We make bench machines for bakeries, pastry schools and cake shops, and sell them from a catalogue. Customers ask for an A3 flatbed food printer that puts edible colour pictures on macarons, biscuits and cakes.

1. Print an A3 sheet area (297 x 420 mm), and at least 48 macarons of 45 mm in one load.
2. Take cakes up to 150 mm high, on their own cake card, and a load of 10 kg anywhere on the printing surface. The load must stay at its height when the power fails.
3. Use the print kit that we already buy: a six-colour head with a 56 x 84 mm flange, its 36 x 44 mm nozzle face 10 mm below that flange, a 120 x 76 mm head board and a 160 x 86 mm controller. The head runs on 42 V.
4. Food that is too high must never touch the head.
5. The head must survive nights and weekends switched off without drying out.
6. Hold at least 250 ml of each colour.
7. Whatever loose food lies on must be food-safe, and come off for washing without tools.
8. Stand on a bench: at most 1000 mm wide, 750 mm high with its covers shut, and 1250 mm deep with everything at the ends of its travel. At most 95 kg, so that four people can place it.
9. Run from a 230 V socket at 250 W; short peaks may be higher.
10. If the food's support is driven down, it stops at least 25 mm above what lies below it (ISO 13854, fingers). A stop button cuts all drives, and only a deliberate restart brings them back.
11. 300 a year, at a middle price. We are a sheet-metal and machine-building shop. There is no money for moulds or press dies, and our deburring drum takes pieces up to 300 mm long.

---

## What the cake and the macaron ask for

Macarons of 45 mm at a pitch of 54 x 53 mm give 6 x 9 = 54 in a field of 315 x 469 mm. That is larger than A3, so the macarons set the reach. The cake sets the height: 150 mm of travel plus a margin.

Three load cases follow:

- 10 kg at the front corner of the bed, with the bed fully out;
- the head reversing beside the field at speed;
- a drive that stalls against something.

## What moves

| Choice | Taken | Rejected, and why |
|---|---|---|
| Long axis | The bed feeds under a fixed gantry | A travelling gantry saves depth, but drags head, ink and cables along, and needs a guide on each side |
| Height | The bed rises | If the gantry rises, tanks and capping station must rise with it |
| Lift | Four lead screws, one belt | Two screws at mid-length leave 98 N x 0.59 m = 58 N m for extra guides to hold |
| Capping | The carriage pushes the cap up a slope | A motor for the cap adds a drive and a sensor |

The price is depth: a 500 mm bed with 524 mm of stroke sweeps 1024 mm.

Board, bed and carrier are 318 mm wide, just enough for the 315 mm field. Between walls 374 mm apart that leaves (374 - 318) / 2 = 28 mm a side, and still 26 mm where a screw head stands out or the board is warm. At 354 mm the gaps would be 10 mm, and could draw in fingers.

## Four screws under an overhanging bed

The screws stand at x ±206 and y ±237, inside two side cabinets. Arms reach through slots to the lift plate. Fully out, the bed's front edge is 589 mm from the middle, well beyond the front screws. I estimate 14 kg for lift plate and feed tray, and 8.5 kg for bed, board and carrier. With the payload in the front corner, one arm carries 151 + 51 + 34 = 236 N. A rear nut is then pulled upward, so its axial play shows. The rearmost rows are printed close to this position, so the print gap there has to be tested with the full load in front.

All 32.5 kg need 319 N. The stepper gives 0.6 N m running; at 2:1 on a 2 mm lead and 30 % efficiency that is 2π x 0.3 x 1.2 / 0.002 = 1130 N. The Tr12x2 thread climbs at 3.3°, below the friction angle of 5.7° at a coefficient of 0.1, so it holds without a brake.

Collars on the front screws end the travel at 186 mm, and switches act 3 mm earlier at each end. At the lower collar the plate's rim is 25 mm above the pan.

## Feeding without a long screw

Two size 15 rails, 720 mm long, carry the bed. A stepper at 3:1 turns a 20-tooth, 3 mm pitch pulley, 60 mm a turn: 1.8 N m / 9.55 mm = 188 N. Moving 18.5 kg at 1 m/s² takes 18.5 N plus seal friction.

The pulley has to sit above its bearings, since the rails and the carrier fix the belt's height. That makes the jack shaft's upper bearing the tightest point in the mechanics. At a stall the feed pulley draws 3.6 N m / 9.55 mm = 377 N. With the slack sides added and the bed near the pulley, I estimate that the two belts pull 490 and 140 N, and the bearing takes (490 x 23.5 + 140 x 13) / 10 = 1330 N. A 608 bearing is rated for about 1370 N static.

## A straight, quick pass of the head

The gantry is a closed box, 70 mm deep and 132 mm high above its opening. A 50 N carriage in the middle of the 390 mm opening bends its front web by less than 0.001 mm, so the rail's fit matters more than the beam's strength. The rail screws into a bar behind the 2.5 mm face.

At 700 mm/s the head has about 100 mm beside the field to stop: 0.7² / 0.2 = 2.5 m/s², or 12 N for 5 kg. The 0.32 N m servo gives 33 N on its 30-tooth pulley. A film strip of 180 lines an inch is read on the carriage, so belt stretch does not enter the head's position.

The head plate butts on the carriage's back plate, and two dowels locate the head.

## Keeping food and head apart

A laser switch looks across ahead of the head, and a light beam behind it. Both lie 3 mm under the nozzles. The bed rises only with the carriage parked, 10 mm at a time with a feed stroke between, so that the beams sweep the whole bed.

## Capped with the power off

In the last 22 mm of its travel the carriage pushes a sled 5.5 mm up slots of 1 in 4. The cap starts 4.5 mm under the nozzles and is pressed 1 mm onto them. A spring ball on the station rises into a hole of the head plate and holds about 8 N against a push-back of about 3 N. A wiper rises for one stroke as the head leaves.

## Materials and processes at 300 a year

Without dies, nearly everything is laser-cut and folded. Flanges give the stiffness, and self-clinching nuts give threads in thin sheet. Machining is mostly kept for pieces that align something or hold a bearing. Small pieces are deburred in the drum. The large panels don't fit it, and their burrs can cut, so these come off with a hand tool before folding.

| Pieces | Material | Process |
|---|---|---|
| Pan, walls, decks, doors, gantry beam and back, covers | steel DC01, 1.2 to 2.5 mm | laser, fold, powder coat; body and gantry welded |
| Lift plate and arms | S235, 3 and 6 mm | laser; plate folded |
| Cross tubes, rail bar, nut bars | S235 | sawn, tapped |
| Bed | aluminium 6061, 20 mm | tooling plate milled from below, so its flat top stays as bought |
| Saddle, back plate, head plate | aluminium 6061 | milled |
| Jack housing; jack shaft | aluminium 6061; stainless 303 | turned; shaft seats ground |
| Drip tray, station frame, cap sled | stainless 304 | laser, fold |
| Placing board | food-grade HDPE, 18 mm | routed |

Two pins, 294 mm apart, locate the placing board on the bed. Over 40 K it grows about 1.8 mm between them, so one pin sits in a slot.

Rails, screws, motors, belts, bearings, hinges, tanks, pump and supplies are bought.

## Power, cables and ink

The 24 V supply gives 14.6 A, and all peaks together draw about 14.3 A. The left cabinet holds supplies, drivers and controller on one upright tray. Cables rise through the deck into the gantry. Six ink tubes and two cables reach the carriage in a drag chain. A second cable loop follows the lift at the rear. The stop button drops a relay with two poles; only the start button pulls it in again. One pole feeds all three drivers. The other feeds wiper and pump, which would otherwise stay live; they draw (6 + 5) / 24 = 0.46 A, behind a 1 A fuse.

## Building and servicing it

1. Weld and coat the body, then build and level the lift on trestles.
2. Build the feed tray on the bench and lower it in.
3. Bolt on the gantry; add station, shelf and tank housing.
4. Hang the carriage, fit belt and strip, then the head and the chain.
5. Slide in the electronics tray, wire, test, close the doors and put in the tanks.

The waste bottle and the lift belt's tension are reached through the right door.

## Check against the brief

| Need | Verdict |
|---|---|
| A3, 48 macarons | Met: 54. Between the switches the nozzle line reaches 232 and 286 mm from the bed's middle |
| 150 mm cakes | Met: 181 mm on the bare bed, 163 mm on the board |
| 10 kg anywhere | The lift gives 1130 N for 319 N, and an arm is bent to 236 N x 40 mm / 164 mm³ = 58 MPa, of 235 MPa. The lift plate between arms and feed tray, and a stalled lift, are still to be worked out; sag at the bed's edge to be tested |
| Holds without power | To be tested with greased screws; the thread angle says that it holds |
| Print kit | Met: flange 56 x 84 mm, nozzle face 36 x 44 mm and 77 - 67 = 10 mm below it, boards 120 x 76 and 160 x 86 mm; at 42 V, head and head board draw (15 + 5) / 42 = 0.48 A of 1.1 A |
| No contact with the head | To be tested |
| No drying out | To be tested |
| 250 ml a colour | Met: 330 ml |
| Washable, food-safe support | Washing met: the board lifts off the bed by hand, with its pins. For food-safe, the supplier's food-contact declaration for the HDPE has to be obtained |
| Size | Met: the body is 826 mm wide, and about 900 with the drag chain's loop, which stands out on the left when the carriage is at its left end; about 640 high; 1024 deep, about 1100 with the rear cable loop |
| 95 kg | Estimated at 74 to 82 kg, with full tanks and a load of macarons; to be weighed |
| 250 W | To be tested; the 24 V peaks together are 14.3 A x 24 V = 343 W, for short moments |
| 25 mm for fingers | Not shown: 78 - 15 - 38 = 25 mm at the lower collars leaves nothing for tolerance or sag. These collars and the lower switch have to go higher; cakes on the board leave 163 - 150 = 13 mm for that |
| Stop and restart | To be tested: one relay cuts scan, feed, lift, wiper and pump |
| Middle price | Not costed; parts and hours at 300 a year have to be added up first |

Weak spots: the jack bearing has 3 % in hand at a stall, and the 24 V supply 2 % at its peak. Both rest on estimates: either the bearing grows or the feed stepper's current is limited, and either the supply grows or the servo's peak is limited. Feed and lift have no encoders, so a lost step goes unseen until a switch is reached. The gaps beside the moving board need a risk assessment that includes the lift plate, which fingers can reach through them. The hours of hand deburring are not costed; nor is a brushing station, which would save them but which the shop lacks.

I hold back the release until the HDPE's declaration is in, and that risk assessment and the changes and sums named above are done; the hand deburring only has to be in the work plan before the first panels are cut.

design.py (build123d, millimetres) builds the pieces and their assembly, and ends with product, the parts list, where each made piece names the folder of its shop programs. Its other words: bodies: what moves as one, the first standing still; joins: how the copies of a body hold; joints: a tree, each at 0 in the pose drawn; flexible: thin and springy; stops: copies that meet at the end of a range; loops: pins that close a linkage; couples: gears, screws, belts and cables; followers: pushed along until they touch; springs: their two ends; cables: drawn only; order: each copy with the way it comes from, and how far; show: about six seconds of the product at work; bends: pressed aside as the other moves; carries: the load of its use; yearly: how many are made in a year; spec: the ratings, loads, sizes and flows of such a product; drives: what moves each axis; tools: tool points with their payload. Part 1 of 5:

FILE: design.py
"""A3 flatbed food printer: a carriage scans along a fixed gantry, over a bed that feeds and lifts between two cabinets."""

import math
from functools import cache
from itertools import count

from build123d import *


X, Y, Z = Vector(1, 0, 0), Vector(0, 1, 0), Vector(0, 0, 1)
SIDES = LEFT, RIGHT = -1, 1


def grid(xs, ys):
    return [(x, y) for x in xs for y in ys]


def both(size, middle=0):
    return middle - size, middle + size


def mid(span):
    return sum(span) / 2


def size(span):
    return abs(span[1] - span[0])


def row(number, pitch, middle=0):
    return [middle + (k - (number - 1) / 2) * pitch for k in range(number)]


# Stock and holes
DOOR_T, COVER_T, SHEET_T, BEAM_T, PLATE_T = 1.2, 1.5, 2, 2.5, 3
SEAM = 0.2  # between two flanges at a corner
EDGE_BREAK = 0.3  # on all cut edges of sheet metal: small pieces are tumbled, large panels deburred by hand while flat; drawn square
M3, M4, M5, M6, M8 = 3, 4, 5, 6, 8  # tapped
CLEAR = {M3: 3.4, M4: 4.5, M5: 5.5, M6: 6.6}
CLINCH = {M3: 4.2, M4: 5.4, M6: 8.7}  # holes for self-clinching nuts and standoffs
LEAD_IN, SEAT_FIT = 0.5, 0.01  # bearing seats are M7
GROMMET_HOLE, RISER_HOLE, BUSH_HOLE, GROMMET_WALL, GLAND_D = 22, 40, 10, 2, 16
STUD_FLANGE, WELD_STUD_L = (5.5, 0.8), 10  # weld stud M4, ISO 13918

# Bought guides, motors and belts
RAIL_W, RAIL_H, RAIL_PITCH, RAIL_SINK, RAIL_HOLES = 15, 12.5, 60, 5.3, 12  # size 15 low profile rail
BLOCK_L, BLOCK_W, BLOCK_H, BLOCK_GAP = 56, 34, 24, 4.5
BLOCK_HOLES = grid(both(13), both(13))  # size 15 block, M4 on 26 x 26
BUFFER_D, BUFFER_H, BUFFER_SINK = 20, 18, 5
MOTOR_W, MOTOR_PILOT, SHAFT_D, SHAFT_L, SHAFT_FLAT = 56.4, 38.1, 8, 24, 0.5  # NEMA 23 with the long 8 mm shaft
MOTOR_HALF_PITCH, MOTOR_HOLE_D, MOTOR_EAR = 23.57, 5.1, 5  # NEMA 23: plain holes in four ears
MOTOR_HOLES, MOTOR_STRIP = grid(both(MOTOR_HALF_PITCH), both(MOTOR_HALF_PITCH)), (60, 12)
MOTOR_BORE, STEPPER_L, SERVO_L, SOCKET_IN = 38.5, 56, 100, 9  # each has its socket near the rear end
BELT_PITCH, BELT_W, BELT_T, PITCH_LINE = 2, 10, 1, 0.25  # GT2; drawn without its teeth
SMALL_TEETH, LIFT_TEETH, FEED_TEETH = 30, 60, 90
WHEEL_HALF, HUB_L, SET_SCREW_Z, SLEEVE_HALF = 6.5, 7, 10, 7  # from the middle of the belt
WIDE_PITCH, WIDE_W, WIDE_T, WIDE_PITCH_LINE = 3, 15, 1.8, 0.38  # 3GT, for the feed's long belt; drawn without its teeth
WIDE_TEETH, WIDE_TOOTH_H = 20, 1.15
WIDE_HALF, WIDE_SET_SCREW_Z, WIDE_SLEEVE_HALF = (half + (WIDE_W - BELT_W) / 2 for half in (WHEEL_HALF, SET_SCREW_Z, SLEEVE_HALF))
WIDE_R = WIDE_TEETH * WIDE_PITCH / math.tau - WIDE_PITCH_LINE
SMALL_BEARING, LARGE_BEARING = (8, 16, 5, 10.6), (8, 22, 7, 12.5)  # 688 and 608: bore, outside, width, inner ring
CLAMP_L, CLAMP_W, CLAMP_H, CLAMP_BELT, CLAMP_GROOVE = 40, 10, 24, 16.5, 0.8  # the jaw squeezes the belt by a fifth
CLAMP_JAW_HOLES, CLAMP_FOOT_HOLES = grid(both(7), [6.5]), grid(both(15), [-5.5])
SWITCH_L, SWITCH_W, SWITCH_H, SWITCH_SINK, OVERRUN = 40, 18, 18, 6.5, 3  # each trips that far ahead of its stop
SWITCH_HOLES = grid([0], both(5.25))


def wheel_r(teeth):
    return teeth * BELT_PITCH / math.tau - PITCH_LINE


# Body; heights from the table
BODY_X, BODY_Y, CHANNEL_X, DECK_Z, CORNER_R, APRON_Z = 410, 330, 187, 320, 40, 15
PAN_Z, SKIRT_H = 38, 22
WALL_TOP = DECK_Z - SHEET_T
TUBE_W, TUBE_H, TUBE_WALL, TUBE_X, TUBE_Y = 40, 20, 2.5, 385, 298
FOOT_D, FOOT_X, FOOT_H = 40, 355, PAN_Z - SHEET_T - TUBE_H
DOORWAY, DOOR_LAP, DOOR_Z, LINTEL_H = (-235, 275), 24, (25, 314), 22
DOOR_SCREWS = grid((DOORWAY[0] - 14, DOORWAY[1] + 14), (70, 280))
VENTS = grid(row(14, 12, 130), (110, 170))
SLOT_W, SLOT_Z = 38, (50, 304)
GUARD_DEPTH, GUARD_HALF, GUARD_BRIM, GUARD_H = 50, 37, 53, 274  # behind the left rear slot
GUARD_SCREWS = grid(both(45), (62, 214))  # from the middle of that slot, and up from the pan
RATING_PLATE_AT, RATING_PLATE, RATING_PLATE_T, RIVET_D = (-309, -194), (116, 77), 0.8, 2
RATING_RIVETS = grid(both(54), both(34.5))
DISPLAY_AT, BEZEL, SCREEN, DISPLAY_CUT = (-269, 262), (90, 57), (71, 40), (74, 44)
DISPLAY_STUDS = grid(both(41), both(24.5))
BUTTON_D, STOP_D = 19, 22
FRONT_BUTTONS = [(269, z) for z in (271, 219, 155, 103)] + [(-271, 196), (-321, 154)]
FRONT_BUTTONS += [(-221, 154), (-271, 112), (-354, 215)]  # the other two arms of the cross, and the start button
STOP_AT, INLET_AT, FAN_AT = (-354, 270), (-360, 110), (-320, 240)
PAN_EARTHS, DOOR_EARTH = grid((-345, -385), [280]), (250, 110)
INLET_CUT, INLET_SCREWS = (28, 48), grid(both(20), [0])  # IEC 60320 C14 with switch and fuse
FAN_W, FAN_T, FAN_SCREWS = 60, 15, grid(both(25), both(25))
USB_AT, USB_CUT, USB_SCREWS = (-113, 218), (14, 13), grid(both(14), [0])  # USB type B
BED_LEAD_AT = (-232, 198)  # in the left rear wall
BOTTLE_AT, BOTTLE_D, BOTTLE_H, HOLDER_X, HOLDER_H, HOLDER_FOOT = (330, -130), 80, 140, 52, 60, 18
BOTTLE_NECK, BOTTLE_PORTS, BARB_H, SIGHT_SLOT = (38, 16), {"drain": (-9, 0), "pump": (9, -8), "float": (6, 3)}, 14, (8, 70)

# Lift drive
SCREW_X, SCREW_Y, SCREW_D, SCREW_CORE, SCREW_LEAD = 206, 237, 12, 9.5, 2  # Tr12x2; its thread is drawn plain
SCREW_SPOTS = grid(both(SCREW_X), both(SCREW_Y))
HOUSING_W, HOUSING_L, HOUSING_H, HOUSING_BOLT = 32, 68, 12, 26
BEARING_CAP_L, BEARING_CAP_SCREWS = 46, grid([0], both(17))
TOP_PLATE, TOP_PLATE_T, TOP_PLATE_BOLT = (30, 64), 5, 24
SCREW_SEAT, LIFT_BELT_Z = PAN_Z + HOUSING_H, PAN_Z - SHEET_T - SLEEVE_HALF
PULLEY_SPACER_H, SCREW_NUT_Z = SCREW_SEAT - LARGE_BEARING[2] - LIFT_BELT_Z - WHEEL_HALF, LIFT_BELT_Z - WHEEL_HALF - HUB_L
LIFT_MOTOR_AT, LIFT_IDLERS, TAKE_UP = (330, 0), grid([236], both(20)), 6  # the belt is tensioned from above, through the right door
NUT_D, NUT_H, NUT_FLANGE, NUT_BOLT = 18, 20, (34, 22, 7), 13
ARM_X, ARM_W, ARM_T, ARM_BOLTS = (138, 230), 34, 6, (147, 166)
COLLAR_D, COLLAR_H = 26, 10

# Lift and feed; heights from the top of the lift plate
LIFT_Z, LIFT_X, LIFT_Y, LIFT_RIM = 218, 183, 275, 15
FINGER_GAP = 25  # ISO 13854: the lower collars stop the rim that far above the pan, and the arms further above the ends of their slots
LIFT_RANGE = (PAN_Z + FINGER_GAP + LIFT_RIM - LIFT_Z, 46)
COLLAR_Z = (NUT_H + LIFT_RANGE[1], LIFT_RANGE[0] - NUT_FLANGE[2] - COLLAR_H)
TRAY_X, TRAY_BRIM, TRAY_Y, TRAY_H = 105, 140, 414, 48
TRAY_SCREWS = grid(both(85), row(3, 230))
FEED_RAIL_X, FEED_RAIL_Y, FEED_RAIL_L = 125, -25, 720
FEED_RAIL_SCREWS = grid(both(FEED_RAIL_X), row(RAIL_HOLES, RAIL_PITCH, FEED_RAIL_Y))
FEED_BUFFERS = grid(both(FEED_RAIL_X), both((FEED_RAIL_L + BUFFER_D) / 2, FEED_RAIL_Y))
NUT_BAR = (12, 5, FEED_RAIL_L + 2 * BUFFER_D)  # under each brim
COVER_X, COVER_Z, COVER_LIP, NOTCH_Z = 108, 98, 18, 62
COVER_SCREW_X, COVER_TAB, COVER_PLAY, TRAY_LEAD_AT = both(85), (24, 20), 1, (-84, 24)
COVER_SCREWS, COVER_TOP_SCREWS = grid(COVER_SCREW_X, [88]), grid(COVER_SCREW_X, [TRAY_Y - 11])
END_TAB, END_SCREWS = ((111, TRAY_BRIM), 28), grid(both(FEED_RAIL_X), [30])
BRIDGE_X, BRIDGE_FOOT, BRIDGE_Y, BRIDGE_Z = 45, 68, (268, 408), 29
BRIDGE_SCREWS = grid(both(58), (282, 394))
FEED_MOTOR_Y, JACK_Y, FEED_IDLER_Y = 375, 297.5, -392.5  # belts of 280 and 1440
JACK_HOUSING_D, JACK_FLANGE_D, JACK_FLANGE_T, JACK_SPIGOT_D, JACK_HOUSING_H, JACK_SCREW_R = 30, 52, 4, 28, 17, 21  # for two 608 bearings
JACK_WAIST = LARGE_BEARING[1] - 4  # between the two seats
JACK_SCREWS = [(JACK_SCREW_R * math.sin(k * math.tau / 3), -JACK_SCREW_R * math.cos(k * math.tau / 3)) for k in range(3)]
JACK_Z, SPACER_D, JACK_COLLAR_H, JACK_SPACER_H = BRIDGE_Z - SHEET_T, 10.5, 3, 1
REDUCTION_Z, FEED_BELT_Z = JACK_Z - JACK_COLLAR_H - WHEEL_HALF, JACK_Z + JACK_HOUSING_H + JACK_SPACER_H + WIDE_HALF
POST_D, POST_FOOT, POST_FOOT_T, POST_FOOT_Y = 30, (180, 64), 6, 16  # the foot reaches back, the way the belt pulls
POST_FOOT_SCREWS = grid(both(78), both(19, POST_FOOT_Y))
POST_H = FEED_BELT_Z - WIDE_SLEEVE_HALF - SHEET_T - POST_FOOT_T

# Bed; from the middle of the carrier's underside
CARRIER_Y, CARRIER_Z, CARRIER, CARRIER_T = -255, TRAY_H + BLOCK_H, (318, 210), 3
FEED_BLOCK_Y, FEED_CLAMP_Y = 70, -65
FEED_CLAMP_H, FEED_CLAMP_BELT, FEED_CLAMP_GROOVE = 28, CARRIER_Z - FEED_BELT_Z, 1.4
FEED_BLOCKS = grid(both(FEED_RAIL_X), both(FEED_BLOCK_Y))
FEED_BLOCK_SCREWS = [(x + u, y + v) for x, y in FEED_BLOCKS for u, v in BLOCK_HOLES]
FEED_RANGE = both((FEED_RAIL_L - BLOCK_L) / 2 - FEED_BLOCK_Y, FEED_RAIL_Y - CARRIER_Y)
FEED_SWITCH_Y, FEED_SWITCH_Z = both((size(FEED_RANGE) + CARRIER[1]) / 2 - OVERRUN, FEED_RAIL_Y), 37.5  # they look up at the carrier
STUDS, STUD_L, STUD_IN, STUD_NUT_H = grid(both(150), both(88)), 55, 12, 5.2
BED, BED_Y, BED_Z, BED_T = (318, 500), -52, 30, 20
POCKET, POCKET_DEPTH, POCKET_R, POCKETS = (128, 152), 15, 12, grid(row(2, 136), row(3, 160))
BOARD, BOARD_T = (318, 500), 18  # board, bed and carrier keep more than a finger's width from the walls
BOARD_PINS, PIN_HOLE, PIN_SLOT = grid(both(147), [0]), 8, 12  # a reamed hole on the left; a slot on the right lets the board grow
PIN_D, PIN_L, PIN_NOSE = 7.95, 11, (3.5, 6)
MACARON_D, MACARON_H, MACARON_PITCH, MACARON_Y = 45, 22, (54, 53), -64
BATCH = ("pgybco", "bygcpo", "cybpgo", "ybgcop", "bpoycg", "cobgyp", "bygopc", "cgypbo", "gcypbo")  # initials of the flavours, from the rear
FLAVOURS = {"Pink": "#d9566e", "Green": "#93bd32", "Yellow": "#dcc92e", "Brown": "#93765a", "Cream": "#d6bf95", "Orange": "#dd923a"}

# Gantry; heights from the deck
GANTRY_X, GANTRY_D, GANTRY_H, OPENING_X, OPENING_H = 400, 70, 212, 195, 80
GANTRY_BOLTS, GANTRY_LEAD_X = grid((235, 370), both(17, GANTRY_D / 2)), 310
LIGHT_BEAM_Z = 64  # of both height sensors, 3 under the nozzles
HATCH, HATCHWAY, HATCH_SPOTS, HATCH_SCREWS = (150, 70), (120, 50), [(-300, 50), (300, 50), (-90, 168)], grid(both(67.5), [0])
CLIP_AT, CLIP = (371, 77), (16, 16, 8)  # a cable clip inside the right leg
SERVO_LEAD_AT, STATION_LEAD_AT = (250, 168), (CLIP_AT[0], 38)
RAIL_Z, SCAN_RAIL_L = 128, 690
RAIL_BAR = (20, 6, SCAN_RAIL_L + 2 * BUFFER_D)
SCAN_RAIL_SCREWS = grid(row(RAIL_HOLES, RAIL_PITCH), [RAIL_Z])
SCAN_BUFFERS = grid(both((SCAN_RAIL_L + BUFFER_D) / 2), [RAIL_Z])
PULLEY_X, BELT_Y, BELT_Z = 339, -17.5, 171
FORK_L, FORK_H, TENSION_Z = 31, 20, both(5.5)
ANCHOR_X, ANCHOR_FOOT, ANCHOR_OUT, ANCHOR_SCREWS = -378, 20, 26, grid([-12], both(5))
STRIP_Y, STRIP_Z, STRIP_H, STRIP_T = -15, 199, 15, 0.2
BRACKET_H, BRACKET_IN, BRACKET_BACK = 32, 19, 26
BRACKET_SCREWS, STRIP_SCREW_X, STRIP_SCREW_Z = grid([16], both(6)), 9, both(10)
HOME_AT, HOME_PROUD, HOME_L, HOME_PITCH = (328, 114.5), 3.5, 25, 0.5  # it looks at the right block's underside
CHAIN_LEAD_AT = (20, 142)
SHELF_Z, SHELF_Y, SHELF_LIP, SHELF_SCREWS = 124, 138, 22, grid(row(5, 185), [108])
TANKS_X, TANKS_Y, TANKS_TOP, TANKS_FOOT = (10, 368), (140, 230), 248, 16
TANKS_SCREWS, TANKS_LEAD_AT = grid((40, 190, 340), [149]), (24, 144)
TANK, TANK_NECK, TANK_CAP = (46, 72, 118), (28, 32), (37, 20)
TANK_SPOTS = grid(row(6, 48.5, 220), [193])
DIVIDER_X, DIVIDER_Y, DIVIDER_H = TANK_SPOTS[0][0] - TANK[0] / 2 - 1, (160, 226), 90
DIVIDER_SCREWS = grid([DIVIDER_X - 10], both(22, mid(DIVIDER_Y)))
LAMP_SPOTS, INDICATOR_D = grid(row(3, 53, 277), (238, 211)), 6
MOTOR_COVER_X, MOTOR_COVER_Y, MOTOR_COVER_TOP, TUBE_HOLE_AT = 200, 186, 205, (382, 162)
MOTOR_COVER_SCREWS, MOTOR_COVER_FEET = grid((220, 280), [193]), grid([391], (90, 130))

# Carriage; x from its middle, heights from the deck
CARRIAGE_X, SCAN_BLOCK_X = 138, 29
SCAN_REACH = (SCAN_RAIL_L - BLOCK_L) / 2 - SCAN_BLOCK_X
SCAN_RANGE = both(SCAN_REACH, -CARRIAGE_X)
SADDLE_T, BACK_T, BACK_X, BACK_Z, SADDLE_SINK = 10, 8, 58, (70, 234), 3
SADDLE_H, SADDLE_LEDGE, SADDLE_CHANNEL = 44, 3, (-BLOCK_W / 2 - 0.5, BLOCK_W / 2)  # it hangs on the blocks by its upper ledge
SADDLE_DOWELS, SADDLE_DOWEL = grid(both(SCAN_BLOCK_X), [0]), (4, 16)  # both are pressed into the back plate
SADDLE_SLOT = (4.03, 1)  # width and travel: the left dowel sits in the saddle's reamed hole, the right one in a slot that points at it
BACK_REAR = -BLOCK_H - SADDLE_T
BACK_FRONT, CHEEK_SCREW_Y = BACK_REAR - BACK_T, BACK_REAR - BACK_T / 2
SADDLE_SCREWS = [(x + u, v) for x in both(SCAN_BLOCK_X) for u, v in BLOCK_HOLES]
SCAN_CLAMP_Z = BELT_Z - wheel_r(SMALL_TEETH)
SCAN_CLAMP_SCREWS = [(x, SCAN_CLAMP_Z + z) for x, z in CLAMP_FOOT_HOLES]
READER_SCREWS, READER_LEAD_AT, BOARD_TRAY_SCREWS = grid(both(6), [202]), (0, -19), grid(row(3, 40), [221])
CHEEK_Y, CHEEK_TOP, CHEEK_FOOT, CHEEK_SCREW_Z = (-160, -31), 170, 18, row(3, 33, 127)
NOZZLE_Z, HEAD_PLATE_Z, HEAD_PLATE_X, HEAD_PLATE_Y = 67, (69, 77), 68, (-162, BACK_FRONT)  # it butts on the back plate, and so lies square to the rail
HEAD_PLATE_SCREWS = grid(both(49.5), (-146, -58))
HEAD_AT, NOZZLES, HEAD_FLANGE, HEAD_BODY = (10, -104), (36, 44), (56, 84, 5), (52, 56, 20)
HEAD_SCREWS, INLETS_X, DAMPER = [(-22, 36), (22, 36), (0, -36)], row(6, 8.6), (8, 28, 36)
HEAD_DOWELS, HEAD_DOWEL = grid([11], both(36)), (3, 12)  # in the head's datum hole and slot
LAMP_PLATE_Y, LAMP_PLATE_TOP, LAMP_PLATE_SCREWS = -178, 185, grid((-150, -70), [73])
DRYER, DRYER_Y, DRYER_Z, DRYER_SCREW_Z = (30, 63, 101), (-143.5, -76.5), 138.5, both(38)
DRYER_X, DRYER_SINK = -HEAD_PLATE_X - PLATE_T, 3.5
LAMP_SPACER_L = HEAD_PLATE_X - BACK_X - SHEET_T
HOOD_X, HOOD_Y, HOOD_Z, HOOD_SILL = 90, (-45.5, 132), (230, 294), 268
HOOD_PLAY = 0.4  # on each side of the board tray, for coat and folds
BOARD_TRAY_X = HOOD_X - COVER_T - HOOD_PLAY
HOOD_SCREWS = [(-20, 282), (-20, 250), (58, 282)]
HEAD_BOARD, HEAD_BOARD_Y, STANDOFF_L, PCB_T = (120, 76), 24, 10, 1.6
HEAD_BOARD_Z, PANEL_BOARD_Z = STANDOFF_L - PLATE_T, STANDOFF_L - SHEET_T
RIBBON_PLUGS, CHAIN_PLUGS, CARRIAGE_PLUGS, PLUG_H = grid(both(22, -5), [-33]), grid(both(10, -12), [33]), grid([-54], row(3, 15)), 9
LID_X, LID_FRONT, LID_BOTTOM, LID_CREASE, LID_BROW, LID_GAP, LID_OPEN = 65, -168, 80, 206, -110, 0.1, 180
HINGE_X, HINGE_L, HINGE_LEAF, HINGE_T, HINGE_SCREWS = both(24), 30, 16, 4, grid(both(9), [11.5])
HINGE_Y, HINGE_Z = HOOD_Y[0] + 5, HOOD_Z[1] + HINGE_T

# Drag chain
LINK_PITCH, LINK_H, LINK_W, LINK_WALL, LINK_EAR, LINK_PIN, LINK_BEND = 25, 30, 50, 5, 8, 5, 32
BEND_LINKS, LOWER_LINKS, UPPER_LINKS = 6, 5, 11
LINKS, LINK_TURN = LOWER_LINKS + BEND_LINKS + UPPER_LINKS, 180 / (BEND_LINKS + 1)
CHAIN_Y, CHAIN_LOW, CHAIN_END_X, CHAIN_END_SCREWS = 103, SHELF_Z + 16, -76, grid([22], both(10))
CHAIN_HIGH = CHAIN_LOW + LINK_PITCH / math.tan(math.radians(LINK_TURN / 2))
CHAIN_START_X = CARRIAGE_X + CHAIN_END_X - (UPPER_LINKS - LOWER_LINKS) * LINK_PITCH

# Service station; heights from the deck
BOX_Y, BOX_H, BOX_WINDOW_X, BOX_WINDOW_Y, BOX_FOOT = -202, 63, (201, 398), -179, 20
BOX_SCREWS = grid((240, 310, 380), [-190])
DRIP_X, DRIP_Y, DRIP_H = (203, 396), (-177, -4), 56
DRAIN_AT, DRAIN_D, DRAIN_WALL, DRAIN_L = (230, -53), 8, 1, 22
DRIP_STUDS = [(225, -150), (375, -150), (340, -25)]  # down through the deck: the tray lifts out with the station in it
FRAME_X, FRAME_Y, FRAME_H, WIPER_WALL = (242, 366), (-168, -58), 58, 62
FRAME_STUDS, STUD_ACCESS = [(275, -151), (354, -151), (354, -78)], 12
EYE, EYE_X, EYE_SCREWS = (22, 12, 32), 380, grid(both(6), [48])  # the front height sensor
EYE_Y = DRIP_Y[0] + COVER_T + EYE[1] / 2

# The carriage pushes the cap's sled up slots of 1 in 4, on four rollers
CAP_RUN, CAP_RISE, CAP_SPARE = 22, 5.5, 3  # the slots are longer than the stroke, so that the carriage stops on its buffer
CAP_SLANT, CAP_TRAVEL = math.degrees(math.atan2(CAP_RISE, CAP_RUN)), math.hypot(CAP_RUN, CAP_RISE) + CAP_SPARE
CAP_H, CAP_SCREWS, CAP_LIP, CAP_SQUEEZE = 18, grid([0], both(32)), (32, 40), 1
CAP_AT = (SCAN_REACH + HEAD_AT[0] - CAP_RUN, HEAD_AT[1])
SLED_X, SLED_Z = (250, SCAN_REACH + HEAD_PLATE_X - CAP_RUN + SHEET_T), NOZZLE_Z - CAP_RISE - CAP_H + CAP_SQUEEZE
SLED_PINS, SLED_PLAY, SLED_PIN_D, SLED_PIN_HOLE, SHOULDER_L, SLED_PIN_HEAD = grid((260, 324), [34]), 1.2, 5, 4.1, 4, (9, 4)
ROLLER_D, ROLLER_L, ROLLER_BORE, ROLLER_FLANGE = 12, 3.8, 5.1, (15, 1)
SLED_SKIRT, SLED_LUG, TAB_W, TAB_TOP, TAB_CORNER, TAB_HOLES = 18, 28, 36, 84, 6, grid(both(9), [79])
SPRING_Y, SPRING_Z, SPRING_D, SPRING_WIRE = -140, 22, 6, 0.5
SPRING_X = (FRAME_X[0] + COVER_T, SLED_X[1] - SHEET_T)

# Parked, a sprung ball sits in a hole of the head plate: it holds 8 N, and cap, sled and spring push back with 3
DETENT_HOLE_AT, DETENT_HOLE, DETENT_BALL, DETENT_L, DETENT_STROKE, DETENT_PROUD = (62, -49), 3.3, 4.5, 18, 1.5, 0.8
DETENT_AT, DETENT_LUG = (SCAN_REACH + DETENT_HOLE_AT[0], DETENT_HOLE_AT[1]), (22, 18)

# The wiper lies 3 under the nozzles while they print; a solenoid raises it for one stroke as the head leaves its cap
WIPER_W, WIPER_LIFT, WIPER_Z, WIPER_SCREWS = 48, 4, (46, NOZZLE_Z - 3), grid(both(16), [51.5])
WIPER_X, WIPER_HOLDER_Z, WIPER_FOOT = FRAME_X[0] - 0.3, (38, 57), 15
SOLENOID, SOLENOID_Z, SOLENOID_SCREWS = (16, 22, 26), 8, grid(both(7.5), [13])
SOLENOID_AT = (FRAME_X[0] - SOLENOID[0] / 2, HEAD_AT[1])
PUMP_AT, PUMP_STUDS, PUMP_AXIS, PUMP_PORTS, PUMP_TOP = (295, -32), grid([12], both(19)), 23, grid([-26], both(8)), 45

# Electronics tray in the left cabinet: u toward the front, v up from the pan
PANEL_X, PANEL_U, PANEL_H, PANEL_FOOT, PANEL_SCREW_Y = -252, (-220, 258), 256, 46, row(3, 175, -25)
STAY_Y, STAY_H, STAY_FOOT, STAY_SCREWS = (-75, 80), 44, 20, grid((-68, 62.5), [244])
SUPPLY_AT, SUPPLY, SUPPLY_SCREWS = (-100, 89), (215, 115, 30), grid(both(75), both(25))
HEAD_SUPPLY_AT, HEAD_SUPPLY, HEAD_SUPPLY_SCREWS = (-140, 202), (99, 82, 30), grid(both(27.5), [0])
DRIVER_SPOTS, DRIVER, DRIVER_EAR = grid(row(3, 50, 110), [89]), (34, 100, 76), 56
MAIN_BOARD_AT, MAIN_BOARD, IO_BOARD_AT, IO_BOARD, IO_BOARD_R = (150, 203), (160, 86), (0, 203), (110, 80), 2
MAIN_PLUGS, TERMINALS, TERMINAL_IN, TERMINAL_H, PANEL_LEAD_AT = grid(row(7, 20), both(38)), row(7, 9.5), 7, 16, (198, 142)
IO_PLUGS = {"supply": (-33, -32), "lift": (-2, -32), "feed": (11, -32), "scan": (30, -32), "control": (49, -3),
            "fan": (-40, 33), "tanks": (-31, 33), "start": (-22, 33), "stop": (-10, 33), "enable": (2, 33), "dryer": (13, 33), "pump": (26, 33), "wiper": (39, 33)}
LIFT_SWITCHES = grid([SCREW_Y - ARM_W / 2], [LIFT_Z - PAN_Z + edge for edge in (LIFT_RANGE[0] + OVERRUN, LIFT_RANGE[1] - OVERRUN + ARM_T)])  # an arm's leading edge trips them

# Datums of the sub-assemblies
PAN, LIFT, DECK = Pos(0, 0, PAN_Z), Pos(0, 0, LIFT_Z), Pos(0, 0, DECK_Z)
FEED, CARRIAGE = Pos(0, CARRIER_Y, LIFT_Z + CARRIER_Z), Pos(CARRIAGE_X, 0, DECK_Z)
PANEL = Plane((PANEL_X, 0, PAN_Z), x_dir=-Y, z_dir=-X).location
GUARD = Plane((-CHANNEL_X - COVER_T, SCREW_Y, PAN_Z), x_dir=-Y, z_dir=-X).location


# Features, used inside the builders
CUT = Mode.SUBTRACT
UPRIGHT = (Align.CENTER, Align.CENTER, Align.MIN)


def hand(side, span):
    return side * span[0], side * span[1]


def on_side(side, points):
    return [p for p in points if p[0] * side > 0]


def shifted(points, by):
    return [(u + by[0], v + by[1]) for u, v in points]


def corners(board):
    """The four fixing holes of a circuit board."""
    return grid(both(board[0] / 2 - 5), both(board[1] / 2 - 5))


def spots(points, way, level):
    """Points (the two other coordinates, in the order x, y, z) on the plane square to way at that level."""
    return [(level, u, v) if way.X else (u, level, v) if way.Y else (u, v, level) for u, v in points]


def facing(point, way, x_dir=None):
    return Plane(point, x_dir=x_dir or (Y if way.X else X), z_dir=way).location


def slab(x, y, z, mode=Mode.ADD):
    with Locations((mid(x), mid(y), mid(z))):
        Box(size(x), size(y), size(z), mode=mode)


def pegs(d, points, way, level, length, mode=Mode.ADD):
    with Locations(*[facing(p, way) for p in spots(points, way, level)]):
        Cylinder(d / 2, length, align=UPRIGHT, mode=mode)


def holes(d, points, way, level, depth):
    pegs(d, points, way, level, depth, CUT)


def slots(d, travel, angle, points, way, level, depth):
    """Oblong holes whose centres move by travel, at an angle to x (to y on a side wall)."""
    with BuildSketch(*[Plane(facing(p, way)) for p in spots(points, way, level)]) as oblong:
        SlotCenterToCenter(travel, d, rotation=angle)
    extrude(oblong.sketch, depth, dir=way, mode=CUT)


def windows(sizes, radius, points, way, level, depth, mode=CUT):
    with BuildSketch(*[Plane(facing(p, way)) for p in spots(points, way, level)]) as window:
        RectangleRounded(*sizes, radius)
    extrude(window.sketch, depth, dir=way, mode=mode)


def panel(outline, z, mode=Mode.ADD):
    """A level plate through corners (x, y) or (x, y, radius), between two heights."""
    with BuildSketch(Plane.XY.offset(min(z))) as plan:
        Polygon(*[p[:2] for p in outline], align=None)
        for x, y, radius in (p for p in outline if len(p) == 3):
            fillet(plan.vertices().sort_by(lambda v: math.hypot(v.X - x, v.Y - y))[0], radius)
    extrude(plan.sketch, size(z), dir=Z, mode=mode)


def turned(profile, mode=Mode.ADD):
    """A body of revolution about z through (diameter, z)."""
    with BuildSketch(Plane.XZ) as section:
        Polygon(*[(d / 2, z) for d, z in profile], align=None)
    revolve(section.sketch, Axis.Z, mode=mode)


def hexagon(across, z, mode=Mode.ADD):
    with BuildSketch(Plane.XY.offset(z[0])) as flats:
        RegularPolygon(across / 2, 6, major_radius=False)
    extrude(flats.sketch, z[1] - z[0], mode=mode)


def flange(a, b, inward, toward, height, t, ends=("open", "open"), radius=None, outline=None):
    """Folds a flange of that outside height from the edge a to b of a wall's outer face; the wall lies inward of the edge.
    An end is "open", has a "relief" where the wall goes on, or is a box corner that lies "over" or "under" its neighbour.
    outline: the flange's own shape, along the edge and up from it."""
    a, b, radius = Vector(a), Vector(b), radius or t
    along, length = (b - a).normalized(), (b - a).length
    into_wall, into_flange = ((p - q * p.dot(q)).normalized() for p, q in ((toward, inward), (inward, toward)))
    setback = (radius + t) / math.tan(math.radians(inward.get_angle(toward)) / 2)
    corner = setback + t / 2
    first, last = (corner if end in ("over", "under") else 0 for end in ends)
    start, stop = (t + SEAM if end == "under" else 0 for end in ends)

    def prism(points, across, depth, mode):
        extrude(Face(Wire.make_polygon([a + along * u + across * v for u, v in points])), t, dir=depth, mode=mode)

    def strip(u0, u1, v0, v1):
        return [(u0, v0), (u1, v0), (u1, v1), (u0, v1)]

    prism(strip(0, length, 0, setback), inward, into_wall, CUT)
    for end, at, way in zip(ends, (0, length), (1, -1)):
        if end != "open":
            prism(strip(at, at + way * (-t if end == "relief" else corner), 0, corner), inward, into_wall, CUT)
    centre = a + along * first + inward * setback + into_wall * (radius + t)
    ways = (-into_wall, -(into_wall + into_flange).normalized(), -into_flange)
    inner, outer = ([centre + way * r for way in ways] for r in (radius, radius + t))
    arc = Wire([Edge.make_three_point_arc(*inner), Edge.make_line(inner[2], outer[2]), Edge.make_three_point_arc(*outer[::-1]), Edge.make_line(outer[0], inner[0])])
    extrude(Face(arc), length - first - last, dir=along)
    prism(outline or strip(start, length - stop, setback, height), toward, into_flange, Mode.ADD)


def tray(x, y, level, toward, heights, t):
    """A floor whose outer face lies at that level, with walls folded toward +Z or -Z: left, right, front, rear (0: none)."""
    slab(x, y, (level, level + toward.Z * t))
    under, over = (tuple(kind if h else "open" for h in pair) for kind, pair in (("under", heights[2:]), ("over", heights[:2])))
    for edge, inward, height in zip(x, (X, -X), heights[:2]):
        if height:
            flange((edge, y[0], level), (edge, y[1], level), inward, toward, height, t, under)
    for edge, inward, height in zip(y, (Y, -Y), heights[2:]):
        if height:
            flange((x[0], edge, level), (x[1], edge, level), inward, toward, height, t, over)


def hat(half, brim, y, level, toward, height, t):
    """A channel along y whose outer face lies at that level, with both rims folded outward."""
    tray(both(half), y, level, toward, (height, height, 0, 0), t)
    for side in SIDES:
        rim = level + toward.Z * height
        flange((side * (half - t), y[0], rim), (side * (half - t), y[1], rim), -toward, X * side, brim - half + t, t)


# The body: one weldment of pan, cross tubes, walls and decks
HOUSING_SCREWS, TOP_PLATE_SCREWS = ([(x, y + v) for x, y in SCREW_SPOTS for v in both(bolt)] for bolt in (HOUSING_BOLT, TOP_PLATE_BOLT))
HOLDER_SCREWS = grid(both(HOLDER_X + HOLDER_FOOT / 2), [0])
PANEL_SCREWS = grid([PANEL_X + SHEET_T - PANEL_FOOT + 8], PANEL_SCREW_Y)
PAN_NUTS = PANEL_SCREWS + shifted(HOLDER_SCREWS, BOTTLE_AT)


def make_base_pan():
    x, y, t = BODY_X - COVER_T, BODY_Y - COVER_T, SHEET_T
    front, rear = CORNER_R + 3 * t, 5 * t  # where the skirts end
    with BuildPart() as pan:
        panel([(-x, -y, CORNER_R - COVER_T), (x, -y, CORNER_R - COVER_T), (x, y, 2 * t), (-x, y, 2 * t)], (-t, 0))
        for edge, inward, short in ((-y, Y, front), (y, -Y, rear)):
            flange((short - x, edge, 0), (x - short, edge, 0), inward, -Z, SKIRT_H, t, ("relief", "relief"))
        for side in SIDES:
            flange((side * x, front - y, 0), (side * x, y - rear, 0), -X * side, -Z, SKIRT_H, t, ("relief", "relief"))
        holes(SCREW_D + 2, SCREW_SPOTS, -Z, 0, t)
        holes(CLEAR[M5], HOUSING_SCREWS + LIFT_IDLERS, -Z, 0, t)
        windows((320, 220), 20, grid([0], both(130)), -Z, 0, t)  # under the lift
        slots(MOTOR_BORE, TAKE_UP, 0, [LIFT_MOTOR_AT], -Z, 0, t)
        slots(CLEAR[M4], TAKE_UP, 0, shifted(MOTOR_HOLES, LIFT_MOTOR_AT), -Z, 0, t)
        holes(CLINCH[M4], PAN_NUTS, -Z, 0, t)
        holes(M4, PAN_EARTHS, -Z, 0, t)  # self-clinching studs
    return pan.part


def make_cross_tube():
    with BuildPart() as tube:
        windows((TUBE_W, TUBE_H), 2 * TUBE_WALL, [(0, TUBE_H / 2)], X, -TUBE_X, 2 * TUBE_X, Mode.ADD)
        windows((TUBE_W - 2 * TUBE_WALL, TUBE_H - 2 * TUBE_WALL), TUBE_WALL, [(0, TUBE_H / 2)], X, -TUBE_X, 2 * TUBE_X)
        holes(M6, grid(both(FOOT_X), [0]), Z, 0, TUBE_WALL)
    return tube.part


def cabinet_wall(side):
    """Channel wall, front and rear in one strip; it stands on the pan and laps its skirts."""
    t, inner, outer = COVER_T, side * CHANNEL_X, side * BODY_X
    slab(hand(side, (CHANNEL_X, CHANNEL_X + t)), both(BODY_Y), (PAN_Z, WALL_TOP))
    for end, radius, jamb in ((-1, CORNER_R - t, DOORWAY[0]), (1, t, DOORWAY[1])):
        y = end * BODY_Y
        flange((inner, y, PAN_Z), (inner, y, WALL_TOP), -Y * end, X * side, BODY_X - CHANNEL_X, t)
        slab(hand(side, (CHANNEL_X + 5 * t, BODY_X)), (y, y - end * t), (APRON_Z, PAN_Z))
        flange((outer, y, APRON_Z), (outer, y, WALL_TOP), -X * side, -Y * end, abs(y - jamb), t, radius=radius)
    windows((SLOT_W, size(SLOT_Z)), 2, grid(both(SCREW_Y), [mid(SLOT_Z)]), X * side, inner, t)
    holes(CLINCH[M3], DOOR_SCREWS, -X * side, outer, t)
    holes(BUTTON_D + SEAM, on_side(side, FRONT_BUTTONS), Y, -BODY_Y, t)


def make_right_wall():
    with BuildPart() as wall:
        cabinet_wall(RIGHT)
    return wall.part


def make_left_wall():
    t = COVER_T
    with BuildPart() as wall:
        cabinet_wall(LEFT)
        windows(DISPLAY_CUT, 1, [DISPLAY_AT], Y, -BODY_Y, t)
        holes(CLEAR[M3], shifted(DISPLAY_STUDS, DISPLAY_AT), Y, -BODY_Y, t)
        holes(STOP_D + SEAM, [STOP_AT], Y, -BODY_Y, t)
        windows(INLET_CUT, 2, [INLET_AT], -Y, BODY_Y, t)
        holes(CLINCH[M3], shifted(INLET_SCREWS, INLET_AT), -Y, BODY_Y, t)
        holes(CLEAR[M3], shifted(FAN_SCREWS, FAN_AT), -Y, BODY_Y, t)
        slots(4, 34, 0, shifted(grid([0], row(7, 7)), FAN_AT), -Y, BODY_Y, t)
        holes(GLAND_D + SEAM, [BED_LEAD_AT], -Y, BODY_Y, t)
        holes(CLEAR[M3], shifted(GUARD_SCREWS, (SCREW_Y, PAN_Z)), -X, -CHANNEL_X, t)
    return wall.part


def make_screw_guard():
    """Round the left rear lead screw: it shuts the mains compartment off from the arm's slot."""
    with BuildPart() as guard:
        hat(GUARD_HALF, GUARD_BRIM, (0, GUARD_H), GUARD_DEPTH, -Z, GUARD_DEPTH, COVER_T)
        holes(CLINCH[M3], GUARD_SCREWS, Z, 0, COVER_T)
    return guard.part


def deck(side):
    t, inner, outer = SHEET_T, side * CHANNEL_X, side * BODY_X
    panel([(inner, -BODY_Y, 2 * t), (outer, -BODY_Y, CORNER_R), (outer, BODY_Y, 2 * t), (inner, BODY_Y, 2 * t)], (-t, 0))
    flange((outer, DOORWAY[0] + t, 0), (outer, DOORWAY[1] - t, 0), -X * side, -Z, LINTEL_H, t, ("relief", "relief"))
    holes(SCREW_D + 2, on_side(side, SCREW_SPOTS), -Z, 0, t)
    holes(CLINCH[M4], on_side(side, TOP_PLATE_SCREWS), -Z, 0, t)
    holes(CLEAR[M6] + 1, [(side * x, y) for x, y in GANTRY_BOLTS], -Z, 0, t)  # room to set the gantry square
    holes(RISER_HOLE, [(side * GANTRY_LEAD_X, GANTRY_D / 2)], -Z, 0, t)


def make_left_deck():
    with BuildPart() as top:
        deck(LEFT)
        holes(RIVET_D, shifted(RATING_RIVETS, RATING_PLATE_AT), -Z, 0, SHEET_T)
    return top.part


def make_rating_plate():
    with BuildPart() as plate:
        windows(RATING_PLATE, 2, [(0, 0)], Z, 0, RATING_PLATE_T, Mode.ADD)
        holes(RIVET_D + 0.4, RATING_RIVETS, Z, 0, RATING_PLATE_T)
    return plate.part


def make_right_deck():
    with BuildPart() as top:
        deck(RIGHT)
        holes(CLEAR[M3], BOX_SCREWS, -Z, 0, SHEET_T)
        holes(STUD_FLANGE[0] + 0.3, DRIP_STUDS, -Z, 0, SHEET_T)
        holes(DRAIN_D + 6, [DRAIN_AT], -Z, 0, SHEET_T)
    return top.part


def door():
    windows((size(DOORWAY) + 2 * DOOR_LAP, size(DOOR_Z)), 4, [(mid(DOORWAY), mid(DOOR_Z))], X, 0, DOOR_T, Mode.ADD)
    holes(CLEAR[M3], DOOR_SCREWS, X, 0, DOOR_T)


def make_right_door():
    with BuildPart() as sheet:
        door()
        slots(*SIGHT_SLOT, 90, [(BOTTLE_AT[1], PAN_Z + BOTTLE_H - SIGHT_SLOT[1] / 2)], X, 0, DOOR_T)  # it shows the waste bottle's level
    return sheet.part


def make_left_door():
    with BuildPart() as sheet:
        door()
        slots(4, 40, 90, VENTS, X, 0, DOOR_T)
        windows(USB_CUT, 1, [USB_AT], X, 0, DOOR_T)
        holes(CLEAR[M3], shifted(USB_SCREWS, USB_AT), X, 0, DOOR_T)
        holes(M4, [DOOR_EARTH], X, 0, DOOR_T)  # self-clinching stud
    return sheet.part


def make_bottle_holder():
    with BuildPart() as holder:
        hat(HOLDER_X, HOLDER_X + HOLDER_FOOT, both(HOLDER_X), HOLDER_H, -Z, HOLDER_H, COVER_T)
        holes(BOTTLE_D + 1, [(0, 0)], -Z, HOLDER_H, COVER_T)
        holes(CLEAR[M4], HOLDER_SCREWS, Z, 0, COVER_T)
    return holder.part


DRIVER_SCREWS = [(u, v + ear) for u, v in DRIVER_SPOTS for ear in both(DRIVER_EAR)]
PANEL_STANDOFFS = shifted(corners(MAIN_BOARD), MAIN_BOARD_AT) + shifted(corners(IO_BOARD), IO_BOARD_AT)
LIFT_SWITCH_SCREWS = [p for at in LIFT_SWITCHES for p in shifted(SWITCH_HOLES, at)]


def make_electronics_tray():
    t = SHEET_T
    with BuildPart() as sheet:
        tray(PANEL_U, (0, PANEL_H), -t, Z, (0, 0, PANEL_FOOT, 8 * t), t)
        holes(CLEAR[M4], [(-y, PANEL_X - x) for x, y in PANEL_SCREWS], Y, 0, t)
        holes(CLEAR[M4], shifted(SUPPLY_SCREWS, SUPPLY_AT) + STAY_SCREWS, -Z, 0, t)
        holes(CLEAR[M3], shifted(HEAD_SUPPLY_SCREWS, HEAD_SUPPLY_AT), -Z, 0, t)
        holes(CLINCH[M4], DRIVER_SCREWS, -Z, 0, t)
        holes(CLINCH[M3], PANEL_STANDOFFS + LIFT_SWITCH_SCREWS, -Z, 0, t)
        holes(GROMMET_HOLE, [PANEL_LEAD_AT], -Z, 0, t)
        windows((110, 70), 8, [SUPPLY_AT], -Z, 0, t)  # air to the supply's back
        for at, board in ((MAIN_BOARD_AT, MAIN_BOARD), (IO_BOARD_AT, IO_BOARD)):
            windows((board[0] - 30, board[1] - 30), 8, [at], -Z, 0, t)
    return sheet.part


def make_tray_stay():
    """Welded under the left deck; it holds the top of the electronics tray."""
    t = SHEET_T
    with BuildPart() as stay:
        slab((0, t), STAY_Y, (-STAY_H, 0))
        flange((t, STAY_Y[0], 0), (t, STAY_Y[1], 0), -Z, -X, STAY_FOOT, t)
        holes(CLINCH[M4], [(-u, v + PAN_Z - WALL_TOP) for u, v in STAY_SCREWS], X, 0, t)
    return stay.part


def make_interface_board():
    with BuildPart() as board:
        windows(IO_BOARD, IO_BOARD_R, [(0, 0)], Z, 0, PCB_T, Mode.ADD)
        holes(3.2, corners(IO_BOARD), Z, 0, PCB_T)
    return board.part


# The lift
def make_bearing_housing():
    _, outside, width, _ = LARGE_BEARING
    with BuildPart() as housing:
        windows((HOUSING_W, HOUSING_L), 4, [(0, 0)], Z, 0, HOUSING_H, Mode.ADD)
        holes(outside - SEAT_FIT, [(0, 0)], -Z, HOUSING_H, width)
        chamfer(housing.edges().filter_by(GeomType.CIRCLE).group_by(Axis.Z)[-1].sort_by(SortBy.LENGTH)[-1], LEAD_IN)
        holes(outside - 4, [(0, 0)], Z, 0, HOUSING_H)
        holes(M5, grid([0], both(HOUSING_BOLT)), Z, 0, HOUSING_H)
        holes(M4, BEARING_CAP_SCREWS, Z, 0, HOUSING_H)
    return housing.part


def make_bearing_cap():
    """It holds the outer ring down; spacer, pulley and nut hold the inner ring against the lead screw's shoulder."""
    with BuildPart() as cap:
        windows((HOUSING_W, BEARING_CAP_L), 4, [(0, 0)], Z, 0, PLATE_T, Mode.ADD)
        holes(LARGE_BEARING[1] - 4, [(0, 0)], Z, 0, PLATE_T)
        holes(CLEAR[M4], BEARING_CAP_SCREWS, Z, 0, PLATE_T)
    return cap.part


def make_pulley_spacer():
    with BuildPart() as ring:
        Cylinder(SPACER_D / 2, PULLEY_SPACER_H, align=UPRIGHT)
        Hole((LARGE_BEARING[0] + 0.1) / 2)
    return ring.part


@cache
def make_motor_strip():
    """The nut of two motor screws, under the slots that tension a belt."""
    with BuildPart() as strip:
        windows(MOTOR_STRIP, 2, [(0, 0)], Z, 0, PLATE_T, Mode.ADD)
        holes(M4, grid(both(MOTOR_HALF_PITCH), [0]), Z, 0, PLATE_T)
    return strip.part


def make_top_bearing_plate():
    with BuildPart() as plate:
        windows(TOP_PLATE, 7, [(0, 0)], Z, 0, TOP_PLATE_T, Mode.ADD)
        holes(SMALL_BEARING[1] - SEAT_FIT, [(0, 0)], Z, 0, TOP_PLATE_T)
        chamfer(plate.edges().filter_by(GeomType.CIRCLE).group_by(Axis.Z)[-1].sort_by(SortBy.LENGTH)[-1], LEAD_IN)
        holes(CLEAR[M5], grid([0], both(TOP_PLATE_BOLT)), Z, 0, TOP_PLATE_T)  # room to set the lead screw upright
    return plate.part


ARM_SCREWS = grid([side * x for side in SIDES for x in ARM_BOLTS], both(SCREW_Y))


def make_lift_plate():
    with BuildPart() as plate:
        tray(both(LIFT_X), both(LIFT_Y), 0, -Z, (LIFT_RIM,) * 4, PLATE_T)
        windows((270, 170), 20, grid([0], both(112)), -Z, 0, PLATE_T)
        holes(CLINCH[M6], ARM_SCREWS + TRAY_SCREWS, -Z, 0, PLATE_T)
    return plate.part


@cache
def make_lift_arm():
    with BuildPart() as arm:
        windows((size(ARM_X), ARM_W), 4, [(mid(ARM_X) - SCREW_X, 0)], Z, 0, ARM_T, Mode.ADD)
        holes(NUT_D + 0.5, [(0, 0)], Z, 0, ARM_T)
        holes(CLEAR[M4], grid(both(NUT_BOLT), [0]), Z, 0, ARM_T)
        holes(CLEAR[M6], [(x - SCREW_X, 0) for x in ARM_BOLTS], Z, 0, ARM_T)
    return arm.part


# The feed
FEED_SWITCH_SCREWS = [(y + v, FEED_SWITCH_Z) for y in FEED_SWITCH_Y for _, v in SWITCH_HOLES]
POST_FOOT_NUTS = shifted(POST_FOOT_SCREWS, (0, FEED_IDLER_Y))

def make_feed_tray():
    t = SHEET_T
    with BuildPart() as channel:
        hat(TRAY_X, TRAY_BRIM, both(TRAY_Y), 0, Z, TRAY_H, t)
        for side in SIDES:
            a, b = ((x, -TRAY_Y, TRAY_H) for x in hand(side, END_TAB[0]))
            flange(a, b, Y, -Z, END_TAB[1], t, ("relief", "open"))
        holes(CLINCH[M4], END_SCREWS, Y, -TRAY_Y, t)
        holes(CLEAR[M6], TRAY_SCREWS, Z, 0, t)
        windows((150, 170), 20, grid([0], row(3, 200, -60)), Z, 0, t)
        holes(CLINCH[M4], BRIDGE_SCREWS, Z, 0, t)
        holes(CLINCH[M6], POST_FOOT_NUTS, Z, 0, t)
        slots(11, TAKE_UP, 90, [(0, FEED_IDLER_Y)], Z, 0, t)  # for the head of the post's screw
        holes(CLEAR[M4], FEED_RAIL_SCREWS + FEED_BUFFERS, -Z, TRAY_H, t)
        holes(CLINCH[M3], FEED_SWITCH_SCREWS, -X, TRAY_X, t)
    return channel.part


NUT_BAR_SCREWS = shifted(on_side(RIGHT, FEED_RAIL_SCREWS + FEED_BUFFERS), (-FEED_RAIL_X, -FEED_RAIL_Y))


def make_nut_bar():
    width, thickness, length = NUT_BAR
    with BuildPart() as bar:
        slab(both(width / 2), both(length / 2), (-thickness, 0))
        holes(M4, NUT_BAR_SCREWS, -Z, 0, thickness)
    return bar.part


def end_plate(top):
    half = [(TRAY_BRIM, 0, 2), (TRAY_BRIM, NOTCH_Z - 10, 2), (COVER_X, NOTCH_Z - 10, 2), (COVER_X, top, 3)]
    panel(half + [(-x, z, r) for x, z, r in half[::-1]], (0, SHEET_T))


def make_front_plate():
    with BuildPart() as plate:
        end_plate(COVER_Z)
        holes(CLEAR[M3], COVER_SCREWS, Z, 0, SHEET_T)
        holes(CLEAR[M4], END_SCREWS, Z, 0, SHEET_T)
    return plate.part


def make_rear_plate():
    t, top, (width, reach) = SHEET_T, COVER_Z - COVER_T, COVER_TAB
    with BuildPart() as plate:
        end_plate(top)
        for x in COVER_SCREW_X:
            flange((x - width / 2, top, 0), (x + width / 2, top, 0), -Y, Z, reach, t, ("relief", "relief"))
        holes(CLINCH[M3], [(x, TRAY_Y + t - y) for x, y in COVER_TOP_SCREWS], -Y, top, t)
        holes(GLAND_D + SEAM, [TRAY_LEAD_AT], Z, 0, t)
    return plate.part


def make_feed_cover():
    """Its lip is screwed to the front plate; its open rear end lies on the rear plate's tabs, where slots take up the length."""
    with BuildPart() as cover:
        tray(both(COVER_X), (-TRAY_Y, TRAY_Y - COVER_PLAY), 0, -Z, (COVER_LIP, COVER_LIP, COVER_LIP + 3, 0), COVER_T)
        holes(CLINCH[M3], shifted(COVER_SCREWS, (0, -COVER_Z)), Y, -TRAY_Y, COVER_T)
        slots(CLEAR[M3], 2 * COVER_PLAY, 90, COVER_TOP_SCREWS, -Z, 0, COVER_T)
    return cover.part


def make_drive_bridge():
    t = SHEET_T
    with BuildPart() as bridge:
        hat(BRIDGE_X, BRIDGE_FOOT, BRIDGE_Y, BRIDGE_Z, -Z, BRIDGE_Z - t, t)
        holes(CLEAR[M4], BRIDGE_SCREWS, Z, t, t)
        holes(JACK_SPIGOT_D + 0.3, [(0, JACK_Y)], -Z, BRIDGE_Z, t)
        holes(CLINCH[M4], shifted(JACK_SCREWS, (0, JACK_Y)), -Z, BRIDGE_Z, t)
        slots(MOTOR_BORE, TAKE_UP / 2, 90, [(0, FEED_MOTOR_Y)], -Z, BRIDGE_Z, t)
        slots(CLEAR[M4], TAKE_UP / 2, 90, shifted(MOTOR_HOLES, (0, FEED_MOTOR_Y)), -Z, BRIDGE_Z, t)
    return bridge.part


def make_jack_housing():
    _, outside, width, _ = LARGE_BEARING
    h, c, rim, seat, waist = JACK_HOUSING_H, LEAD_IN, SHEET_T + JACK_FLANGE_T, outside - SEAT_FIT, JACK_WAIST
    with BuildPart() as housing:
        turned([(seat + 2 * c, 0), (JACK_SPIGOT_D - 2 * c, 0), (JACK_SPIGOT_D, c), (JACK_SPIGOT_D, SHEET_T), (JACK_FLANGE_D, SHEET_T), (JACK_FLANGE_D, rim),
                (JACK_HOUSING_D, rim), (JACK_HOUSING_D, h - c), (JACK_HOUSING_D - 2 * c, h), (seat + 2 * c, h), (seat, h - c), (seat, h - width),
                (waist, h - width), (waist, width), (seat, width), (seat, c)])
        holes(CLEAR[M4], JACK_SCREWS, Z, 0, rim)
    return housing.part


JACK_ENDS = (-JACK_COLLAR_H - 2 * WHEEL_HALF - HUB_L, JACK_HOUSING_H + JACK_SPACER_H + 2 * WIDE_HALF + HUB_L)


def make_jack_shaft():
    (low, high), d, c = JACK_ENDS, SHAFT_D, LEAD_IN
    with BuildPart() as shaft:
        turned([(0, low), (d - 2 * c, low), (d, low + c), (d, -JACK_COLLAR_H), (SPACER_D, -JACK_COLLAR_H), (SPACER_D, 0), (d, 0), (d, high - c), (d - 2 * c, high), (0, high)])
        for flat in ((low, low + HUB_L + 1), (high - HUB_L - 1, high)):
            slab((d / 2 - SHAFT_FLAT, d), both(d), flat, CUT)
    return shaft.part


def make_jack_spacer():
    with BuildPart() as ring:
        Cylinder(SPACER_D / 2, JACK_SPACER_H, align=UPRIGHT)
        Hole((SHAFT_D + 0.1) / 2)
    return ring.part


POST_THREAD = 14


def make_idler_post():
    c = LEAD_IN
    with BuildPart() as post:
        turned([(0, 0), (POST_D - 2 * c, 0), (POST_D, c), (POST_D, POST_H - c), (POST_D - 2 * c, POST_H), (0, POST_H)])
        holes(M6, [(0, 0)], Z, 0, POST_THREAD)
        holes(M5, [(0, 0)], -Z, POST_H, POST_THREAD)
    return post.part


def make_post_foot():
    """Its slots tension the feed belt; their two rows keep the post upright."""
    with BuildPart() as foot:
        windows(POST_FOOT, 4, [(0, POST_FOOT_Y)], Z, 0, POST_FOOT_T, Mode.ADD)
        holes(CLEAR[M6], [(0, 0)], Z, 0, POST_FOOT_T)
        slots(CLEAR[M6], TAKE_UP, 90, POST_FOOT_SCREWS, Z, 0, POST_FOOT_T)
    return foot.part


CLAMP_THREAD = 10


def clamp_block(height, level, width, groove):
    """It stands on its foot; a belt of that width lies in the groove at that level."""
    slab(both(CLAMP_L / 2), (-CLAMP_W, 0), (0, height))
    slab(both(CLAMP_L / 2), (-groove, 0), both(width / 2 + SEAM, level), CUT)
    holes(M3, CLAMP_JAW_HOLES, -Y, 0, CLAMP_W)
    holes(M4, CLAMP_FOOT_HOLES, Z, 0, CLAMP_THREAD)


def clamp_plate(height):
    windows((CLAMP_L, height - 1), 2, [(0, (height + 1) / 2)], Y, 0, PLATE_T, Mode.ADD)
    holes(CLEAR[M3], CLAMP_JAW_HOLES, Y, 0, PLATE_T)


def make_belt_clamp():
    with BuildPart() as clamp:
        clamp_block(CLAMP_H, CLAMP_BELT, BELT_W, CLAMP_GROOVE)
    return clamp.part


def make_clamp_jaw():
    with BuildPart() as jaw:
        clamp_plate(CLAMP_H)
    return jaw.part


def make_feed_belt_clamp():
    with BuildPart() as clamp:
        clamp_block(FEED_CLAMP_H, FEED_CLAMP_BELT, WIDE_W, FEED_CLAMP_GROOVE)
    return clamp.part


def make_feed_clamp_jaw():
    with BuildPart() as jaw:
        clamp_plate(FEED_CLAMP_H)
    return jaw.part


FEED_CLAMP_SCREWS = [(WIDE_R - v, FEED_CLAMP_Y + u) for u, v in CLAMP_FOOT_HOLES]


def make_bed_carrier():
    with BuildPart() as carrier:
        windows(CARRIER, 8, [(0, 0)], Z, 0, CARRIER_T, Mode.ADD)
        windows((180, 100), 15, [(0, 20)], Z, 0, CARRIER_T)
        holes(CLEAR[M4], FEED_BLOCK_SCREWS + FEED_CLAMP_SCREWS, Z, 0, CARRIER_T)
        holes(CLEAR[M6], STUDS, Z, 0, CARRIER_T)
    return carrier.part


BED_STUDS, BED_THREAD = shifted(STUDS, (0, -BED_Y)), STUD_IN + 1.5


def make_bed():
    with BuildPart() as bed:
        windows(BED, 3, [(0, 0)], Z, 0, BED_T, Mode.ADD)
        windows(POCKET, POCKET_R, POCKETS, Z, 0, POCKET_DEPTH)
        holes(M6, BED_STUDS, Z, 0, BED_THREAD)
        holes(PIN_HOLE, BOARD_PINS[:1], Z, 0, BED_T)
        slots(PIN_HOLE, PIN_SLOT - PIN_HOLE, 0, BOARD_PINS[1:], Z, 0, BED_T)
    return bed.part


PIN_THREAD = 12


def make_placing_board():
    with BuildPart() as board:
        windows(BOARD, 1, [(0, 0)], Z, 0, BOARD_T, Mode.ADD)
        holes(M5, BOARD_PINS, Z, 0, PIN_THREAD)
    return board.part


# The gantry: one weldment of beam, rail bar, feet and back
SCAN_MOTOR_NUTS, HATCH_NUTS = shifted(MOTOR_HOLES, (PULLEY_X, BELT_Z)), [p for at in HATCH_SPOTS for p in shifted(HATCH_SCREWS, at)]
ANCHOR_NUTS, FOOT_NUTS = shifted(ANCHOR_SCREWS, (ANCHOR_X, BELT_Z)), shifted(GANTRY_BOLTS, (-OPENING_X, -GANTRY_D / 2))
